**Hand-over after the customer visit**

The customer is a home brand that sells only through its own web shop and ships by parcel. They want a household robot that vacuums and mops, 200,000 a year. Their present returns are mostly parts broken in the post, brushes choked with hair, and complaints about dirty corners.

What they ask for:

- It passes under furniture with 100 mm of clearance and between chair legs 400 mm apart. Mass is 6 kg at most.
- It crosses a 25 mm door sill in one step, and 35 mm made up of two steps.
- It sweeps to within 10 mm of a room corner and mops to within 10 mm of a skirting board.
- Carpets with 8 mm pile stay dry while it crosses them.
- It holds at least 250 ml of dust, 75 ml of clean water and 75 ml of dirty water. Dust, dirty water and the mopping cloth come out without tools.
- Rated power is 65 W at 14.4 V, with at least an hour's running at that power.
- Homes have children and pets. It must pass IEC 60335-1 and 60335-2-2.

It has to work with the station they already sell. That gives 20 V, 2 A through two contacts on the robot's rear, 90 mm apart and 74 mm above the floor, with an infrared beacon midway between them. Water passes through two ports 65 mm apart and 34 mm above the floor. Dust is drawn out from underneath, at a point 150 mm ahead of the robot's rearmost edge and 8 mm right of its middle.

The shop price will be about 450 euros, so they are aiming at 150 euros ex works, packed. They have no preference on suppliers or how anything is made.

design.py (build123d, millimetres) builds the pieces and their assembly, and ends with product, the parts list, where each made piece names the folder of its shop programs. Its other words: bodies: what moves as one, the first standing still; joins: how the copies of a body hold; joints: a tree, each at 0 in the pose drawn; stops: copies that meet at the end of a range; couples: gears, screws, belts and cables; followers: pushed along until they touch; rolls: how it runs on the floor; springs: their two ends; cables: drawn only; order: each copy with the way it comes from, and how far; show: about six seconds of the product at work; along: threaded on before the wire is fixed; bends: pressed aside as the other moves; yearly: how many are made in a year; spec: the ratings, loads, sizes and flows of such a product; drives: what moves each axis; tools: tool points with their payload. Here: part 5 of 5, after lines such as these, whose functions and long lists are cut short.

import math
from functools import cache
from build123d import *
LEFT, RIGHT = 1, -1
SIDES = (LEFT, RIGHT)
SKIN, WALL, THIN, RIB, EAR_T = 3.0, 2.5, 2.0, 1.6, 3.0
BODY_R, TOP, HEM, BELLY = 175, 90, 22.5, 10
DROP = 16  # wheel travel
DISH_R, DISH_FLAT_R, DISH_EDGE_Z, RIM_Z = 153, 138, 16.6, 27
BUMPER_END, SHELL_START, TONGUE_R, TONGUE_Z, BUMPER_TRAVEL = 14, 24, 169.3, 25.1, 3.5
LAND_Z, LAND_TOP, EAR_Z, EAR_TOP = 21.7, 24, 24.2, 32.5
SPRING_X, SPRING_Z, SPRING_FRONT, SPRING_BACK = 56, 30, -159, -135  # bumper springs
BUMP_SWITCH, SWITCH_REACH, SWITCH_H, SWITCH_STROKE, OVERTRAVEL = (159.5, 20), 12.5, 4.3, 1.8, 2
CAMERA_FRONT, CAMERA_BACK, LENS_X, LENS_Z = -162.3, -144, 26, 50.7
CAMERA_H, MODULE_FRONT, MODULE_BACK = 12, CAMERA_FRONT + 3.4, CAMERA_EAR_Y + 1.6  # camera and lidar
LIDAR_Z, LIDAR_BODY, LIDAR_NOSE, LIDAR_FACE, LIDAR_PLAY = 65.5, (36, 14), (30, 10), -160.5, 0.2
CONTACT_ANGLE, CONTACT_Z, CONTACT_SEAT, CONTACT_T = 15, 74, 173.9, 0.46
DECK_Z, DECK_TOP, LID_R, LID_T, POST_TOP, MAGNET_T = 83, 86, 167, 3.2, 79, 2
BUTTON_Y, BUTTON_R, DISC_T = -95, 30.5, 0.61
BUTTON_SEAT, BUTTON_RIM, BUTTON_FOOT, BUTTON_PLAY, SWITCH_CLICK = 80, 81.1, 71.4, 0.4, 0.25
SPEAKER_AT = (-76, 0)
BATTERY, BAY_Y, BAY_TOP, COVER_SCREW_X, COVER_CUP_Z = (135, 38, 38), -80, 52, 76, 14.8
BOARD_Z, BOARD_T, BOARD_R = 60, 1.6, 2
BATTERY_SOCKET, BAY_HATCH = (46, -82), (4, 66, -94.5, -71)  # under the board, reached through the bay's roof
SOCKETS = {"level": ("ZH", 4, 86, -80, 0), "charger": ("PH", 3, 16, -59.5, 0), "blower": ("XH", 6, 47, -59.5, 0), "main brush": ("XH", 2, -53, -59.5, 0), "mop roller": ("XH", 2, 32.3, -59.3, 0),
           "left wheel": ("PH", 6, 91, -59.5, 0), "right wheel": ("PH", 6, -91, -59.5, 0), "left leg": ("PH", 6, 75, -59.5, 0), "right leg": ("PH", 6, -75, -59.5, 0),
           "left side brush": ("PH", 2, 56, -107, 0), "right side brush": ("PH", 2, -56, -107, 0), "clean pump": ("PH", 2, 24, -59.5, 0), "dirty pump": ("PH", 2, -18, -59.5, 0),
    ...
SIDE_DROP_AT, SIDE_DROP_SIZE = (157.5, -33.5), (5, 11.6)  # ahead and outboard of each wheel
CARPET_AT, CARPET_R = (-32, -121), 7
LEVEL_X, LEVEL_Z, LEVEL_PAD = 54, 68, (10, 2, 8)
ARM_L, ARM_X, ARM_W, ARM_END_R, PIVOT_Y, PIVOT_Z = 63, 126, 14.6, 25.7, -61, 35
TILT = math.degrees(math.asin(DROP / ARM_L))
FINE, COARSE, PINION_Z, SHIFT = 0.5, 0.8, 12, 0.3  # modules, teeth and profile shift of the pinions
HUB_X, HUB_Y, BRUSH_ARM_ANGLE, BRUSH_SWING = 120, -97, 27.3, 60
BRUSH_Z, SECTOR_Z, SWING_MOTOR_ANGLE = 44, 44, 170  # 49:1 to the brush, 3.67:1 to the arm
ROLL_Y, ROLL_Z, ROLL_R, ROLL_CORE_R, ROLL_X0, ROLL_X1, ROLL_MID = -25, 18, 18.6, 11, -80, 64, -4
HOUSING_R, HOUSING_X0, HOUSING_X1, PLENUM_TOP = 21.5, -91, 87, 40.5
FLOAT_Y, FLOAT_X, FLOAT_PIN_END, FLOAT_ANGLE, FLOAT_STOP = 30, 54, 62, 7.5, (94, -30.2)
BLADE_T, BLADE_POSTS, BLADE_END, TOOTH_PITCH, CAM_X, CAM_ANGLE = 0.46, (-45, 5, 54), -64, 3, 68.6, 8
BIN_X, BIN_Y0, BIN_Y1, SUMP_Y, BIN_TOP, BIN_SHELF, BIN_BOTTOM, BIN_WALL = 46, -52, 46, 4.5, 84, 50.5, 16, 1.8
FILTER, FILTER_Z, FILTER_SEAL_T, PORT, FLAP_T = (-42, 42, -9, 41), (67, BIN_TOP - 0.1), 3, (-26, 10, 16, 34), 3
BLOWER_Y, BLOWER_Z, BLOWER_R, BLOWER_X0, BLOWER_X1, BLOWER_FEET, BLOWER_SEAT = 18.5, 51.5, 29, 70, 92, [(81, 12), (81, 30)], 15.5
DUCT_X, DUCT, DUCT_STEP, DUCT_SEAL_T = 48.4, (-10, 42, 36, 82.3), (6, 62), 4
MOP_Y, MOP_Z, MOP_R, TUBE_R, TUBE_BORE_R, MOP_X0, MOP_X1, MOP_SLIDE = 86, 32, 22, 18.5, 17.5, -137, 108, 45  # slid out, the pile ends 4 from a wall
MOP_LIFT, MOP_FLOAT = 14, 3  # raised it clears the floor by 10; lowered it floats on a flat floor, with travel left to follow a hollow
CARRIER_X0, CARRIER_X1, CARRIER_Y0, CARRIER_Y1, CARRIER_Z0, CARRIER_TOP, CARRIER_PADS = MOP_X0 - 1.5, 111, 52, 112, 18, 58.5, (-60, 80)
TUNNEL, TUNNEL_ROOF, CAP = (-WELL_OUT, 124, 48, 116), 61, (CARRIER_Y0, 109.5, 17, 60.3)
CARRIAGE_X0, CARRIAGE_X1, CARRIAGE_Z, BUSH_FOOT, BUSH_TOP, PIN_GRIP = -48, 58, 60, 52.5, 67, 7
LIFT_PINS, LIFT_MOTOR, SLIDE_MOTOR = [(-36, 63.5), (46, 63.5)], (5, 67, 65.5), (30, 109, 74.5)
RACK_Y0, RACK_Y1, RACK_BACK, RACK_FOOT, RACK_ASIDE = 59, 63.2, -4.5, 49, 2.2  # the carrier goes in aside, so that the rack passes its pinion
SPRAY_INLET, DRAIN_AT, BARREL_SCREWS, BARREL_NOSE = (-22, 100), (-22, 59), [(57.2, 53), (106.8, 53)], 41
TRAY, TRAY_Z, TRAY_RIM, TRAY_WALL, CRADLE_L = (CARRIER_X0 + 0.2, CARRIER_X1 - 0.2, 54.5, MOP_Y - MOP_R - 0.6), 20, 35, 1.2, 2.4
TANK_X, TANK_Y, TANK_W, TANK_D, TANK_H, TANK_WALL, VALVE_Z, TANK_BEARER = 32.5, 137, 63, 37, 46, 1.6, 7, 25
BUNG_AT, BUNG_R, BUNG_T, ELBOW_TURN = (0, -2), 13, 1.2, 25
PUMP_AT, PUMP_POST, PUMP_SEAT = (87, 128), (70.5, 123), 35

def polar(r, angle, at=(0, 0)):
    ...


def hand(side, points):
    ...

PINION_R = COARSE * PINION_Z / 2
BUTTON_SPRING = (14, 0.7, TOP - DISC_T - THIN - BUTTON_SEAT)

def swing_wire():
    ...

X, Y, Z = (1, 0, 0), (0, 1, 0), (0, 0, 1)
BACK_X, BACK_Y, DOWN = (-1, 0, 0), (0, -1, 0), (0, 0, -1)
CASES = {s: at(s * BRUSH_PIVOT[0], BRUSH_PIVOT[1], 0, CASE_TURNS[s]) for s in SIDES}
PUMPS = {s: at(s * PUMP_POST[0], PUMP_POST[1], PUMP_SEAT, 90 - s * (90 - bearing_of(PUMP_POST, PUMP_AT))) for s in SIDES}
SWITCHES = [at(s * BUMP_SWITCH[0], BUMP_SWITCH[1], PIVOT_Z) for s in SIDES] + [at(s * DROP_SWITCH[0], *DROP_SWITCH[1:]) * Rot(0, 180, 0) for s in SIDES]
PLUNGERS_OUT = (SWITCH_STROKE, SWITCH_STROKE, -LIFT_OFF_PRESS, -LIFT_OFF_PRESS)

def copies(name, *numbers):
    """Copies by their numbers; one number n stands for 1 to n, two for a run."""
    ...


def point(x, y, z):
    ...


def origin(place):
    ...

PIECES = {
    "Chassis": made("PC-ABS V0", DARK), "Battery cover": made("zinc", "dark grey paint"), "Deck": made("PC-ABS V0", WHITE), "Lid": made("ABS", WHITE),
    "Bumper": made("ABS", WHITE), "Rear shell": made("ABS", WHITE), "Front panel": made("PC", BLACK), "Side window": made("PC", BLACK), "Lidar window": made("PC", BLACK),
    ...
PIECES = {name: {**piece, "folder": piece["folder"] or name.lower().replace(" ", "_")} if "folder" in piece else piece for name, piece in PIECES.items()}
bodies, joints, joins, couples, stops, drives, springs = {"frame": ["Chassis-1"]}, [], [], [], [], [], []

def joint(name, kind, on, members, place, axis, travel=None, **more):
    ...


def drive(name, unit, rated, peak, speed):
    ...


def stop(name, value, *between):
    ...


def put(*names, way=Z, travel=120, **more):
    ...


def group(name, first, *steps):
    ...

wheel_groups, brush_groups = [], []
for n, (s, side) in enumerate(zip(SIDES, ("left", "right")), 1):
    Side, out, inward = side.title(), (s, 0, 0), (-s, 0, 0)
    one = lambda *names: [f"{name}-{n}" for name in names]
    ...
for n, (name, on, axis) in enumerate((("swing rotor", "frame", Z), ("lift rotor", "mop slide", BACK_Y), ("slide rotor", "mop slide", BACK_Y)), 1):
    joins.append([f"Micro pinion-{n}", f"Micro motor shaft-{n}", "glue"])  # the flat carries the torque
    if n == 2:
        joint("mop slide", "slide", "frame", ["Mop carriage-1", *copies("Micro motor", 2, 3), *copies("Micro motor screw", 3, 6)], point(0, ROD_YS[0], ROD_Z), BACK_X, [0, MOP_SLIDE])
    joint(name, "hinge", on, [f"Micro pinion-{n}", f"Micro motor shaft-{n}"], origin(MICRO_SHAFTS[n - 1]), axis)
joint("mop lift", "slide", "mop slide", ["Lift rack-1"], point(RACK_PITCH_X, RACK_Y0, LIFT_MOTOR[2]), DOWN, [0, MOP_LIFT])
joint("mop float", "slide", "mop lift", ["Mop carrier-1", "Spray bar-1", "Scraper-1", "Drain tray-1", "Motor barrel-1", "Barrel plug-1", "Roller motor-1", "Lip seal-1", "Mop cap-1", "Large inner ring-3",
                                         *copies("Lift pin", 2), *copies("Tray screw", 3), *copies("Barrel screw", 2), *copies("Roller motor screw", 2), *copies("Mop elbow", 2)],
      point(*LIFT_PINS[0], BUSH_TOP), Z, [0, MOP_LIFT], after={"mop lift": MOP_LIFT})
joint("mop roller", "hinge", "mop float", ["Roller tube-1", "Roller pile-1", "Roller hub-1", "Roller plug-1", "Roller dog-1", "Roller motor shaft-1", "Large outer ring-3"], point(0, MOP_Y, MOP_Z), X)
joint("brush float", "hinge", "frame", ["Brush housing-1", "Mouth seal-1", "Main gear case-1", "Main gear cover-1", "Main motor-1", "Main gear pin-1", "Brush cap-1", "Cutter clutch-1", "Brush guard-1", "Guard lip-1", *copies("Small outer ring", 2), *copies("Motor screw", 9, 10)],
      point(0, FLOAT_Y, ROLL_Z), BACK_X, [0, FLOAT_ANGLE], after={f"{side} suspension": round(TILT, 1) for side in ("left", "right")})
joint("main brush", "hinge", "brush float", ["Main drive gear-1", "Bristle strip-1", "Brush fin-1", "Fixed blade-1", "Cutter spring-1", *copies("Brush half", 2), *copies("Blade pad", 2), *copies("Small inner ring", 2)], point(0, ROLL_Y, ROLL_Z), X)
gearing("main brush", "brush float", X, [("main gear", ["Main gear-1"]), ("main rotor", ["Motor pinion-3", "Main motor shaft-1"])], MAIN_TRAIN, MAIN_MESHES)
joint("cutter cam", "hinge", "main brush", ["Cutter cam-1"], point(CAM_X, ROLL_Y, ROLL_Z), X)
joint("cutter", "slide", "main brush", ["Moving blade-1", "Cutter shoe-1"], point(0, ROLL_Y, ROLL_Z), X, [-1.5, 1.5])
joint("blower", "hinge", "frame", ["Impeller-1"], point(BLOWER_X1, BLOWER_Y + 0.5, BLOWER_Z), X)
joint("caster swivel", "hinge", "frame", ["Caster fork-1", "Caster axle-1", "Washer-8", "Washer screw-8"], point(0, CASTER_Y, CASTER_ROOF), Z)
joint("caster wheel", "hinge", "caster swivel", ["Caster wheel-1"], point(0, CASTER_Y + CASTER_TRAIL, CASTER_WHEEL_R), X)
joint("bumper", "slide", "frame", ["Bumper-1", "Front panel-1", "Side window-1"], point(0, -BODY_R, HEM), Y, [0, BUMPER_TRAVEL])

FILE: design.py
joint("button", "slide", "frame", ["Button-1", "Button disc-1", "Washer-9", "Washer screw-9"], point(0, BUTTON_Y, BUTTON_SEAT), DOWN, [0, BUTTON_PLAY + SWITCH_CLICK])
joint("power switch", "slide", "frame", ["Power switch stem-1"], point(0, BUTTON_Y, BOARD_Z + BOARD_T + 3), DOWN, [0, SWITCH_CLICK])
followers = [{"joint": "cutter", "between": ["Cutter shoe-1", "Cutter cam-1"], "toward": 1}, {"joint": "power switch", "between": ["Power switch stem-1", "Washer screw-9"], "toward": -1}]
for n, (name, presser) in enumerate((("left bumper", "Bumper-1"), ("right bumper", "Bumper-1"), ("left lift-off", "Leg motor-1"), ("right lift-off", "Leg motor-2"))):
    joint(f"{name} switch", "slide", "frame", [f"Switch plunger-{n + 1}"], origin(SWITCHES[n] * Pos(0, 2 - SWITCH_REACH, SWITCH_H)), Y, [PLUNGERS_OUT[n] - SWITCH_STROKE, PLUNGERS_OUT[n] + OVERTRAVEL])
    followers.append({"joint": f"{name} switch", "between": [f"Switch plunger-{n + 1}", presser], "toward": -1})
joint("lid", "slide", "frame", ["Lid-1", *copies("Lid magnet", 4)], point(0, 0, TOP), Z, [0, 100], loose=True)  # four pairs of magnets hold it down
joint("bin", "slide", "frame", ["Bin-1", "Bin lid-1", "Filter-1", "Filter seal-1", "Emptying flap-1"], point(0, 0, BIN_TOP), Z, [0, 80], loose=True, after={"lid": 100})  # the flap bends open at the station

RACK_RATIO = math.degrees(1 / PINION_R)
couples += [{"follows": "swing rotor", "drive": "brush arm", "ratio": -SECTOR_Z / PINION_Z, "between": ["Micro pinion-1", "Swing sector-1"]},
            {"follows": "lift rotor", "drive": "mop lift", "ratio": RACK_RATIO, "between": ["Micro pinion-2", "Lift rack-1"]},
            {"follows": "slide rotor", "drive": "mop slide", "ratio": RACK_RATIO, "between": ["Micro pinion-3", "Chassis-1"]}]
drive("brush arm", ["Micro motor-1", "Micro motor shaft-1"], 0.33, 0.5, 110)
drive("mop lift", ["Micro motor-2", "Micro motor shaft-2"], 19, 29, 30)
drive("mop slide", ["Micro motor-3", "Micro motor shaft-3"], 19, 29, 30)
drive("mop roller", ["Roller motor-1", "Roller motor shaft-1"], 0.2, 0.5, 1320)
drive("main brush", ["Main motor-1", "Main motor shaft-1"], 0.055, 0.17, 6400)
drive("blower", ["Blower-1", "Impeller-1"], 0.006, 0.012, 420000)
for args in (("mop slide", 0, "Mop carriage-1", "Chassis-1"), ("mop slide", MOP_SLIDE, "Mop carriage-1", "Chassis-1"), ("mop lift", 0, "Mop carrier-1", "Mop carriage-1"), *(("mop lift", MOP_LIFT, p, "Mop carriage-1") for p in copies("Lift pin", 2)),
             ("mop float", 0, "Mop carrier-1", "Lift rack-1"), ("mop float", MOP_LIFT, "Mop carrier-1", "Mop carriage-1"),
             ("brush arm", 0, "Brush arm-1", "Chassis-1"), ("brush arm give", 0, "Brush arm-1", "Swing sector-1"), ("brush arm give", BRUSH_SWING, "Brush arm-1", "Chassis-1"),
             ("brush float", 0, "Brush housing-1", "Chassis-1"), ("brush float", FLOAT_ANGLE, "Brush housing-1", "Washer-3"), *(("bumper", end, "Bumper-1", b) for end in (0, BUMPER_TRAVEL) for b in copies("Guide bush", 2)),
             ("button", 0, "Washer-9", "Deck-1"), ("button", BUTTON_PLAY + SWITCH_CLICK, "Washer screw-9", "Power switch stem-1")):
    stop(*args)
springs += [{"copy": f"Bumper spring-{n}", "from": ["bumper", point(s * SPRING_X, SPRING_FRONT - 0.1, SPRING_Z)], "to": ["frame", point(s * SPRING_X, SPRING_BACK + 0.1, SPRING_Z)]} for n, s in enumerate(SIDES, 1)]
springs += [{"copy": f"Lift spring-{n}", "from": ["mop float", point(*xy, BUSH_FOOT)], "to": ["mop slide", point(*xy, CARRIAGE_Z)]} for n, xy in enumerate(LIFT_PINS, 1)]
springs += [{"copy": "Swing spring-1", "from": ["brush arm give", origin(CASES[RIGHT] * Pos(swing_wire()[0] @ 0))], "to": ["frame", origin(CASES[RIGHT] * Pos(swing_wire()[-1] @ 1))]},
            {"copy": "Button spring-1", "from": ["frame", point(0, BUTTON_Y, BUTTON_SEAT)], "to": ["button", point(0, BUTTON_Y, BUTTON_SEAT + BUTTON_SPRING[2])]},
            {"copy": "Cutter spring-1", "from": ["main brush", point(ROLL_X0 + THIN, ROLL_Y, ROLL_Z)], "to": ["cutter", point(BLADE_END, ROLL_Y, ROLL_Z)]}]
for how, pairs in {
    "glue": [("Front panel-1", "Bumper-1"), ("Side window-1", "Bumper-1"), ("Button disc-1", "Button-1"), ("Lens plate-1", "Camera housing-1"), ("Camera glass-1", "Camera housing-1"), ("Loudspeaker-1", "Deck-1"),
             ("Lidar window-1", "Camera housing-1"), ("Lidar window-1", "Camera glass-1"),  # to the glass with clear adhesive film
             *((c, "Rear shell-1") for c in copies("Charging contact", 2)), *((m, "Deck-1") for m in copies("Deck magnet", 4)), *((m, "Lid-1") for m in copies("Lid magnet", 4)),
             ("Mouth seal-1", "Brush housing-1"), ("Guard lip-1", "Brush guard-1"), ("Emptying flap-1", "Bin-1"), ("Duct seal-1", "Intake duct-1"), ("Intake duct-1", "Blower-1"),
             *((sensor, "Chassis-1") for sensor in copies("Side drop sensor", 2) + copies("Level sensor", 2)),
             ("Docking receiver-1", "Rear shell-1"), ("Carpet sensor-1", "Chassis-1"), ("Roller pile-1", "Roller tube-1"), ("Roller hub-1", "Roller tube-1"), ("Roller plug-1", "Roller tube-1"),
             ("Battery pad-1", "Battery cover-1"), ("Filter seal-1", "Filter-1"), *((p, "Fixed blade-1") for p in copies("Blade pad", 2)), ("Bristle strip-1", "Brush half-1"), ("Brush fin-1", "Brush half-2"),
             *((r, "Brush half-1") for r in copies("Small inner ring", 2)), ("Small outer ring-2", "Brush cap-1"), *((e, "Mop carrier-1") for e in copies("Mop elbow", 2)), ("Roller dog-1", "Roller motor shaft-1"), ("Large outer ring-3", "Roller plug-1")],
    "press": [("Caster axle-1", "Caster fork-1"), ("Motor pinion-3", "Main motor shaft-1"), *((p, "Mop carrier-1") for p in copies("Lift pin", 2)),
              ("Barrel plug-1", "Motor barrel-1"), ("Lip seal-1", "Motor barrel-1"), ("Cutter clutch-1", "Brush cap-1"),
              *((f"Tank bung-{n}", f"Tank {other}-{n}") for n in (1, 2) for other in ("lid", "elbow"))],
    "overmould": [("Cutter shoe-1", "Moving blade-1")],
    "weld": [("Main gear case-1", "Brush housing-1"), ("Main gear cover-1", "Main gear case-1"), ("Brush half-1", "Brush half-2"), ("Spray bar-1", "Mop carrier-1"), ("Tank lid-1", "Clean tank-1"), ("Tank lid-2", "Dirty water box-1"),
             ("Tank valve-1", "Clean tank-1"), ("Tank valve-2", "Dirty water box-1")],
    "snap": [("Brush guard-1", "Brush housing-1"), ("Mop cap-1", "Mop carrier-1"), ("Bin lid-1", "Bin-1")],
    "rests": [("Dirty water box-1", "Chassis-1")],  # on two pegs; it lifts out once its bung is pulled
    "solder": [("Power switch-1", "Main board-1")],
}.items():
    joins += [[*pair, how] for pair in pairs]

micro = lambda n, way: [put(f"Micro motor-{n}", f"Micro motor shaft-{n}", travel=30), put(copies("Micro motor screw", 2 * n - 1, 2 * n), way=way, travel=25), put(f"Micro pinion-{n}", path=[[3.7 * v for v in way], [0, 0, 25] if way != DOWN else [0, 0, -20]])]
order = [
    {"put": ["Chassis-1"]}, put(copies("Drop sensor", 4), copies("Side drop sensor", 2), "Carpet sensor-1"), put(copies("Level sensor", 2), way=Y, travel=15), put(copies("Sensor screw", 5, 8)),
    group("caster", "Caster fork-1", put("Caster wheel-1", way=DOWN, travel=30), put("Caster axle-1", way=X, travel=45)), put("@caster", way=DOWN, travel=50), put("Washer-8"), put("Washer screw-8"),
    group("main motor", ["Main motor-1", "Main motor shaft-1"], put("Motor pinion-3", way=BACK_X, travel=15)),
    group("main gearbox", "Main gear case-1", put("@main motor", way=X, travel=20), put(copies("Motor screw", 9, 10), "Main gear pin-1", way=BACK_X, travel=20),
          *(put(name, way=BACK_X, travel=25) for name in ("Main drive gear-1", "Main gear-1", "Main gear cover-1"))),
    group("cleaning head", "Brush housing-1", put("@main gearbox", way=BACK_X, travel=60), put("Mouth seal-1", travel=20)), put("@cleaning head"), put(copies("Washer", 3)), put(copies("Washer screw", 3)),
    *wheel_groups, *brush_groups, put(copies("Brush case screw", 2)), put("Swing spring-1", travel=45), put("Swing sector-1", travel=45),
    group("swing drive", "Swing bracket-1", *micro(1, DOWN)), put("@swing drive"), put(copies("Bracket screw", 2)),
    group("carriage", "Mop carriage-1", *micro(2, BACK_Y), *micro(3, Y), put(copies("Guide rod", 2), way=BACK_X, travel=130)),
    put("@carriage", travel=40), put(copies("Washer", 4, 7), travel=30), put(copies("Washer screw", 4, 7), travel=30),
    group("roller drive", "Motor barrel-1", put("Roller motor-1", "Roller motor shaft-1", way=X, travel=100), put(copies("Roller motor screw", 2), "Lip seal-1", way=BACK_X, travel=25), put("Roller dog-1", way=BACK_X, travel=15), put("Barrel plug-1", way=X, travel=10)),
    group("carrier", "Mop carrier-1", put("Lift rack-1", "Spray bar-1", way=DOWN, travel=75), put("Scraper-1", way=DOWN, travel=30), put(copies("Tray screw", 3), way=DOWN, travel=30),
          put(copies("Mop elbow", 2), travel=30), put("@roller drive", way=X, travel=100), put(copies("Barrel screw", 2), way=X, travel=20), put(copies("Lift spring", 2), travel=20)),
    group("suction unit", ["Blower-1", "Impeller-1"], put("Intake duct-1", way=BACK_X, travel=20), put("Duct seal-1", way=BACK_X, travel=10)), put("Blower pad-1"), put("@suction unit"), put(copies("Blower screw", 2), way=DOWN, travel=30),
    *(group(f"{name} unit", f"{name}-1", put(f"Tank valve-{n}", way=Y, travel=15), put(f"Tank lid-{n}", travel=10), put(f"Tank bung-{n}", travel=10), put(f"Tank elbow-{n}", travel=10)) for n, name in enumerate(("Clean tank", "Dirty water box"), 1)),
    put(copies("Pump", 2)), put(copies("Pump screw", 2)), put("@Clean tank unit"), put("Switch-1", "Switch plunger-1"), put("Switch-2", "Switch plunger-2"), put("Wall sensor-1"), put(copies("Sensor screw", 2), "Sensor screw-9"),
    group("rear", "Rear shell-1", put(copies("Charging contact", 2), way=Y, travel=20), put("Docking receiver-1", way=BACK_Y, travel=15)), put("@rear", way=DOWN), put(copies("Shell screw", 5), way=DOWN, travel=40),
    put("@carrier", path=[[-RACK_ASIDE, 0, 0], [0, 0, -100]]), put(copies("Lift pin", 2), travel=45),
    group("front", "Bumper-1", put("Front panel-1", way=BACK_Y, travel=40), put("Side window-1", way=X, travel=20)), put("@front", way=DOWN), put(copies("Guide bush", 4), way=DOWN, travel=40), put(copies("Guide screw", 4), way=DOWN, travel=40),
    put(copies("Bumper spring", 2)),
    group("eyes", "Camera housing-1", put("Lens plate-1", way=BACK_Y, travel=10), put("Lidar window-1", way=BACK_Y, travel=10), put("Camera glass-1", way=BACK_Y, travel=10),
          put("Camera-1", way=Y, travel=40), put(copies("Camera screw", 2), way=Y, travel=25), put("Lidar-1", way=Y, travel=40), put(copies("Lidar screw", 2), way=Y, travel=25)),
    put("@eyes", path=[[0, 2.8, 0], [0, 0, 80]]), put(copies("Camera foot screw", 2)),
    group("board", "Main board-1", put("Power switch-1", "Power switch stem-1", travel=10)), put("@board", travel=50), put(copies("Board screw", 4), travel=50),
    group("top", "Deck-1", put(copies("Deck magnet", 4), "Button spring-1", travel=15), put("Loudspeaker-1", way=DOWN, travel=30), put("Button-1", travel=30), put("Button disc-1", travel=10), put("Washer-9", way=DOWN, travel=20), put("Washer screw-9", way=DOWN, travel=20)),
    put("@top", travel=60), put(copies("Deck screw", 6), travel=30),
    put("Battery-1", way=DOWN, travel=70), group("padded cover", "Battery cover-1", put("Battery pad-1", travel=10)), put("@padded cover", way=DOWN, travel=30), put(copies("Battery screw", 2), way=DOWN, travel=40),
    group("padded blade", "Fixed blade-1", put(copies("Blade pad", 2), way=Y, travel=10)), group("sprung blade", "Moving blade-1", put("Cutter shoe-1", way=X, travel=10), put("Cutter spring-1", way=BACK_X, travel=10)),
    group("bearing cap", "Brush cap-1", put("Small inner ring-2", "Small outer ring-2", way=BACK_X, travel=20), put("Cutter clutch-1", way=BACK_X, travel=15), put("Cutter cam-1", way=BACK_X, travel=15)),
    group("brush roll", "Brush half-2", put("Brush fin-1", way=Y, travel=20), put("@padded blade", way=BACK_Y, travel=15), put("@sprung blade", way=BACK_Y, travel=15), put("Brush half-1", way=BACK_Y, travel=20), put("Bristle strip-1", way=BACK_Y, travel=20),
          put("Small inner ring-1", "Small outer ring-1", way=BACK_X, travel=15), put("@bearing cap", way=X, travel=25)),
    put("@brush roll", way=DOWN, travel=60), group("guard", "Brush guard-1", put("Guard lip-1", way=Y, travel=10)), put("@guard", way=DOWN, travel=40),
    *(step for n, side in enumerate(("Left", "Right"), 1) for step in (group(f"{side} bristles", copies(f"{side} tuft", 2), put(f"{side} side brush-1")), put(f"@{side} bristles", way=DOWN, travel=45))), put(copies("Side brush screw", 2), way=DOWN, travel=45),
    group("roller", "Roller tube-1", put("Roller hub-1", way=X, travel=100), put("Roller plug-1", way=BACK_X, travel=20), put("Large inner ring-3", "Large outer ring-3", way=BACK_X, travel=15), put("Roller pile-1", way=X, travel=250)),
    put("Drain tray-1", path=[[-CRADLE_L, 0, 0], [0, 0, -40]]), put("@roller", way=BACK_X, travel=300), put("Mop cap-1", way=BACK_X, travel=80),
    group("sealed filter", "Filter-1", put("Filter seal-1", way=X, travel=10)),
    group("dust bin", "Bin-1", put("Emptying flap-1", way=DOWN, travel=10), put("@sealed filter", travel=70), put("Bin lid-1", travel=25)), put("@dust bin"), put("@Dirty water box unit"),
    group("top lid", "Lid-1", put(copies("Lid magnet", 4), way=DOWN, travel=10)), put("@top lid", travel=20),
]


# ---------------------------------------------------------------- wiring and hoses
# Rails: the pack, 14.4 V, feeds VBAT through its protection board, the "battery" plug (MR30, 15 A, with the thermistor's line) and a 15 A fuse. With every load at its limit at once the robot takes 14 A.
# The station's supply, 20 V 2 A, comes in by the two "charger" leads to a charger of the board's own: 16.8 V, 2 A, between 0 and 45 C. Each cable is named after its keyed socket on the main board.
# VSYS, 1 A, is switched on from VBAT by the button or the station, and off by the controller or its watchdog; a step-down converter makes 5 V, 2 A from it, and a regulator 3.3 V, 0.8 A.
# VMOT, 13 A, feeds every motor. The button is the stop: it clears a latch that switches VMOT off, and it stays off until the controller starts it again.
# On VMOT, each on a DRV8870 bridge with a current limit: "left wheel" and "right wheel" 1.5 A, "left leg" and "right leg" 0.7 A, "main brush" 2.2 A, "mop roller" 1.5 A,
# "brush arm", "mop lift" and "mop slide" 0.28 A; the six-way ones also carry 3.3 V and two encoder lines. These limits set the drives' peaks, and let an axis find its stop unharmed.
# On VMOT, each on a low-side switch: both "side brush" motors 0.6 A, "clean pump" and "dirty pump" 0.3 A. On VMOT with its own driver: "blower" 3.8 A, with speed and tacho lines.
# The controller reads the currents of main brush, mop roller and both side brushes, and stops one that jams.
# In cleaning it also reads the pack's voltage and current, and turns the blower down to hold the robot at 65 W; short peaks of the other motors can pass that.
# On 5 V: "camera" 0.3 A (USB and serial), "lidar" 0.25 A (serial), and the amplifier of the "speaker". On 3.3 V, to inputs of the controller: two "bumper" and two "lift-off" switches,
# six "drop" sensors (analogue), "wall" (serial), "carpet", "dock", and "level" for both tanks: a full box stops the pumps.

SOCKET_HEIGHTS = {"XH": 9.8, "PH": 8, "ZH": 5.6, "SH": 6.3}
CORES = {1: "red rubber", -1: "black rubber"}
cables = []


def run(d, finish, start, leaving, way, end, arriving, on="frame", carried=1, aside=(0, 0, 0)):
    """A smooth run beside the points of way; its last points lie on the body on."""
    places = [Vector(p) for p in (start, *way, end)]
    pulls = [(b - a) / (b - a).length ** 2 for a, b in zip(places, places[1:])]
    headings = [Vector(leaving), *(a + b for a, b in zip(pulls, pulls[1:])), Vector(arriving)]
    owners, through, aside = ["frame"] * (len(places) - carried) + [on] * carried, [], Vector(aside)
    for body, place, heading in zip(owners, places, (h.normalized() for h in headings)):
        if aside.length:
            aside = (aside - heading * aside.dot(heading)).normalized() * aside.length
        through.append([body, point(*(place + aside)), [round(v, 3) for v in heading]])
    cables.append({"d": d, "finish": finish, "through": through})


def lead(socket, d, way, end, arriving, on="frame", carried=1, poles=(1, -1), apart=None):
    """A red and a black core from a socket."""
    series, ways, x, y, turn = SOCKETS[socket]  # signal wires run with the two cores and are not drawn
    for pole in poles:
        run(d, CORES[pole], (x, y, BOARD_Z + BOARD_T + SOCKET_HEIGHTS[series]), Z, way, end, arriving, on, carried, polar(-pole * (apart or d + 0.06) / 2, turn))


def hose(side, port, way, end, arriving, on="frame", carried=1):
    nozzle = PUMPS[side] * Pos(1.5, port * 4.5, 43)
    run(4, "clear", nozzle.position - Vector(0, 0, DROP), -nozzle.x_axis.direction, way, end, arriving, on, carried)
    if on == "mop slide":  # only its end goes down with the carrier
        cables[-1]["through"][-1][0] = "mop float"


for pole, finish in CORES.items():  # its loop lets the pack hang out of the bay while it is plugged in
    run(2, finish, (BATTERY_SOCKET[0] - 7.5, BATTERY_SOCKET[1], 57.3), BACK_X, [(24, -80.5, 56.3), *((*polar(6.8, a, (13, -85.5)), 56.3) for a in range(90, 271, 45)), (24, -92, 56.3), (50, -91.5, 56.3)], (61, -90.5, BAY_TOP), (1, 0, -1), aside=(0, 0, pole * 1.05))
lead("blower", 1.5, [(66, -28, 80), (85, -10, 80)], (97, BLOWER_Y + 0.5, 68.5), DOWN)
lead("main brush", 1.1, [(-67, -10, 65)], (-56, 6, 53.6), DOWN, "brush float")
lead("left wheel", 1.1, [(95, -59, 76), (102, -57, 75), (103, -58, 61), (98, -62, 57), (90, -64, 55)], (84.5, PIVOT_Y, 46.4), DOWN, "left suspension")
lead("right wheel", 1.1, [(-93, -75, 78), (-88, -86, 62)], (-84.5, PIVOT_Y, 46.4), DOWN, "right suspension")
lead("left side brush", 1, [(64, -111, 77)], (75, -116, 70.7), DOWN)
lead("right side brush", 1, [(-66, -107, 78)], (-75, -116, 70.7), DOWN, "brush arm give")
lead("brush arm", 0.8, [(-84, -96, 75)], (-98, -111.5, 81.8), (-1, -0.2, 0))
lead("mop roller", 1, [(34, -59, 75), (55, -53, 81), (70, -30, 79), (65, 10, 76), (60, 45, 76), (63, 68, 76), (74, 82, 77), (113, 85, 63), (117, 87, 43), (120, 87, 37), (114, 86, 32)], (MOP_X1, MOP_Y, MOP_Z), BACK_X, "mop float", 5)  # sealed with silicone where it enters the plug
lead("mop lift", 0.8, [(-55, -56, 76), (-94, -5, 76), (-86, 63, 73), (-73, 77, 72)], (-1, 97.2, 68), X, "mop slide")
lead("mop slide", 0.8, [(-34, -61, 75), (-59, -45, 72), (-82, -14, 64), (-92, 61, 73), (-77, 79, 73), (-54, 90, 72)], (24, 78.8, 76), X, "mop slide", 2)
lead("clean pump", 1, [(35, -63, 76), (63, -48, 73), (61, 15, 71), (73, 85, 75), (101, 115, 71)], (96, PUMP_AT[1], 60), BACK_X)
lead("dirty pump", 1, [(-28, -63, 78), (-53, -49, 81), (-59, -3, 78), (-95, 72, 74), (-109, 108, 68)], (-96, PUMP_AT[1], 60), X)
for s, side in zip(SIDES, ("left", "right")):
    lead(f"{side} leg", 1.1, hand(s, [(62, -44, 76)]), (s * 69, -34.4, 54.5), (s, 0, 0), f"{side} suspension")
    lead(f"{side} lift-off", 0.8, hand(s, [(92, -37, 73)]), (s * 98.5, -18, 54.5), (s, 0, 0))
    lead(f"{side} front drop", 0.8, hand(s, [(34, -137, 73), (35, -143, 57), (34, -136, 38)]), (s * 34, -142, 24), BACK_Y)
lead("left bumper", 0.8, [(98, -41, 77), (104, 40, 78), (151, 43, 69)], (BUMP_SWITCH[0], 12, 42.2), DOWN)
lead("right bumper", 0.8, [(-93, -26, 78), (-102, 42, 67), (-148, 46, 69)], (-BUMP_SWITCH[0], 12, 42.2), DOWN)
lead("left rear drop", 0.8, [(26, -61, 81), (46, -60, 79), (62, -24, 75), (66, 18, 74), (69, 47, 74), (72, 81, 71), (73, 91, 71), (75, 111, 69), (72, 121, 57), (67, 119, 36), (61, 132, 23)], (47.5, 134, 24), BACK_X)
lead("right rear drop", 0.8, [(-42, -62, 74), (-52, -48, 72), (-71, -6, 74), (-89, 28, 76), (-85, 83, 78), (-78, 105, 75), (-71, 118, 62), (-66, 120, 35), (-64, 130, 25)], (-47.5, 134, 24), X)
lead("charger", 1.2, [(28, -62, 77), (47, -55, 77), (59, -28, 73), (63, 13, 74), (66, 72, 78), (66, 125, 75), (61, 147, 77)], (46, 160.5, 77.5), (-1, 0.1, 0), poles=[-1], apart=2)
lead("charger", 1.2, [(-10, -69, 75), (-56, -46, 76), (-61, -30, 76), (-78, 34, 77), (-92, 71, 78), (-87, 89, 78), (-82, 103, 77), (-76, 121, 75), (-70, 150, 78)], (-46, 160.5, 77.5), (1, 0.1, 0), poles=[1], apart=2)  # outside the lift pin's track
lead("dock", 0.8, [(27, -64, 78), (50, -52, 71), (61, -3, 68), (60, 37, 71), (54, 70, 75), (44, 102, 78), (30, 130, 78), (21, 157, 77)], (5.2, 169.5, CONTACT_Z), BACK_X)
lead("wall", 0.8, [(-91, -45, 78), (-94, -29, 74), (-99, 6, 70), (-117, 53, 76), (-154, 41, 77)], (-158, -32, 67), DOWN)
lead("carpet", 0.8, [(-42, -120, 73), (-45, -122, 65), (-39, -121, 42)], (*CARPET_AT, 20), DOWN)
lead("speaker", 0.8, [(-62, -86, 72), (-67, -48, 74), (-75, -12, 71)], (SPEAKER_AT[0], -8, DECK_Z - 5), Z)
lead("left side drop", 0.8, [(97, -63, 79), (100, -24, 80), (102, 38, 76), (151, 43, 65), (163, 15, 55), (160, -24, 47)], (SIDE_DROP_AT[0], -37, EAR_TOP + 0.7), DOWN)
lead("right side drop", 0.8, [(-96, -58, 80), (-96, -5, 74), (-105, 40, 70), (-147, 46, 64), (-164, -1, 54), (-164, -26, 46)], (-SIDE_DROP_AT[0] - 1.5, -37.5, EAR_TOP + 0.7), DOWN)
lead("level", 0.8, [(79, -63, 80), (69, -33, 77), (67, 17, 79), (71, 66, 80), (72, 85, 78), (65, 114, 70)], (LEVEL_X + LEVEL_PAD[0] / 2, TUNNEL[3] + 0.4, LEVEL_Z), BACK_X)
for pole, finish in CORES.items():  # and on to the dirty water box
    run(0.8, finish, (LEVEL_X - LEVEL_PAD[0] / 2, TUNNEL[3] + 0.8, LEVEL_Z - 2), BACK_X, [(s * 35, TUNNEL[3] + 1.1, 60) for s in SIDES], (LEVEL_PAD[0] / 2 - LEVEL_X, TUNNEL[3] + 0.8, LEVEL_Z - 2), BACK_X, aside=(0, 0, pole * 0.43))
lead("camera", 0.8, [(-20, -131, 75), (-20, -139.5, 66), (-20, -140.5, 57)], (-20, MODULE_BACK, LENS_Z), BACK_Y)
lead("lidar", 0.8, [(22, -131, 74), (15, -141, 68)], (13, MODULE_BACK, LIDAR_Z), BACK_Y)

# Water, in hoses of 2.5 mm bore: tank, pump, spray bar; and tray, pump, dirty water box
for s in SIDES:
    x, y = polar(8, -ELBOW_TURN)
    hose(s, s, [], (s * (TANK_X + x), TANK_Y + BUNG_AT[1] + y, RIM_Z + TANK_H + THIN + BUNG_T + 3.5), (-s * x, -y, 0))

hose(LEFT, -1, [(59, 105, 80), (53, 59, 78), (19, 54, 76), (-38, 53, 74), (-64, 45, 79), (-105, 60, 80), (-60, 88, 80), (-41, 78, 79), (-25, 80, 67)], (SPRAY_INLET[0], SPRAY_INLET[1] - 8, 62), Y, "mop slide", 3)  # its loop lies outside the lift pins' track
hose(RIGHT, 1, [(-17, 100, 76), (-18, 88, 69)], (DRAIN_AT[0], DRAIN_AT[1] + 8, 62), BACK_Y, "mop slide", 3)  # its bow gives the length that the lowered mop takes
for body, xy, top, foot in (("frame", (TANK_X, TANK_Y + BUNG_AT[1]), RIM_Z + TANK_H - 1, RIM_Z + 3), ("mop float", DRAIN_AT, CARRIER_TOP - 3, TRAY_Z + 2.5)):  # dip tubes
    cables.append({"d": 3, "finish": "clear", "through": [[body, point(*xy, z), list(DOWN)] for z in (top, foot)]})

product = {
    "name": "Robot vacuum cleaner with roller mop", "yearly": 200000, "pieces": PIECES, "bodies": bodies, "joins": joins, "joints": joints, "stops": stops, "couples": couples, "drives": drives, "springs": springs,
    "followers": followers,
    "tools": [{"on": "Roller pile-1", "at": point(MOP_X0, MOP_Y, MOP_Z), "payload_kg": 0.05},  # water in pile and tray
              {"on": "Right side brush-1", "at": point(-HUB_X, HUB_Y, BELLY), "payload_kg": 0}],
    "bends": [[tuft, "Brush guard-1"] for tuft in copies("Left tuft", 2) + copies("Right tuft", 2)] + [["Mouth seal-1", "Bin-1"]],
    "rolls": {"along": list(BACK_Y), "wheels": [["left wheel", "Tyre-1"], ["right wheel", "Tyre-2"]]},
    "cables": cables, "order": order,
    "show": [{"move": {"mop lift": MOP_LIFT, "left side brush": 360, "right side brush": 360, "main brush": 720, "blower": 1440}, "seconds": 1},
             {"move": {"roll": 250, "mop float": MOP_FLOAT, "left side brush": 1440, "right side brush": 1440, "main brush": 2880, "mop roller": 1080, "blower": 5760}, "seconds": 1.6, "steady": True},
             {"move": {"roll": 400, "brush arm": BRUSH_SWING, "mop slide": MOP_SLIDE, "left side brush": 2520, "right side brush": 2520, "main brush": 5040, "mop roller": 2160, "blower": 10080}, "seconds": 1.8, "steady": True},
             {"move": {"mop float": 0, "main brush": 4320, "cutter cam": 720}, "seconds": 0.5, "steady": True},  # backward, the brush cuts the hair on it
             {"move": {"brush arm": 0, "mop slide": 0, "mop lift": 0, "left leg": 90, "right leg": 90}, "seconds": 1.4},
             {"move": {"left leg": 103, "right leg": 103, "left suspension": round(TILT, 1), "right suspension": round(TILT, 1)}, "seconds": 0.6},
             {"move": {"left leg": 0, "right leg": 0, "left suspension": 0, "right suspension": 0}, "seconds": 1}],
    "spec": {"size": [None, 350, None], "grams": 5200, "volts": 14.4, "watts": 65,
             "flows": [{"of": "air", "in": point(ROLL_MID, ROLL_Y + 5, PLENUM_TOP - 1), "out": point(0, BLOWER_Y, FILTER_Z[0] - 10), "bore": 14},
                       {"of": "air", "in": point(DUCT_X + 2, BLOWER_Y, BLOWER_Z), "out": point(BLOWER_X1 - 8, TUNNEL[2], TUNNEL_ROOF + 11), "bore": 10}]},
}
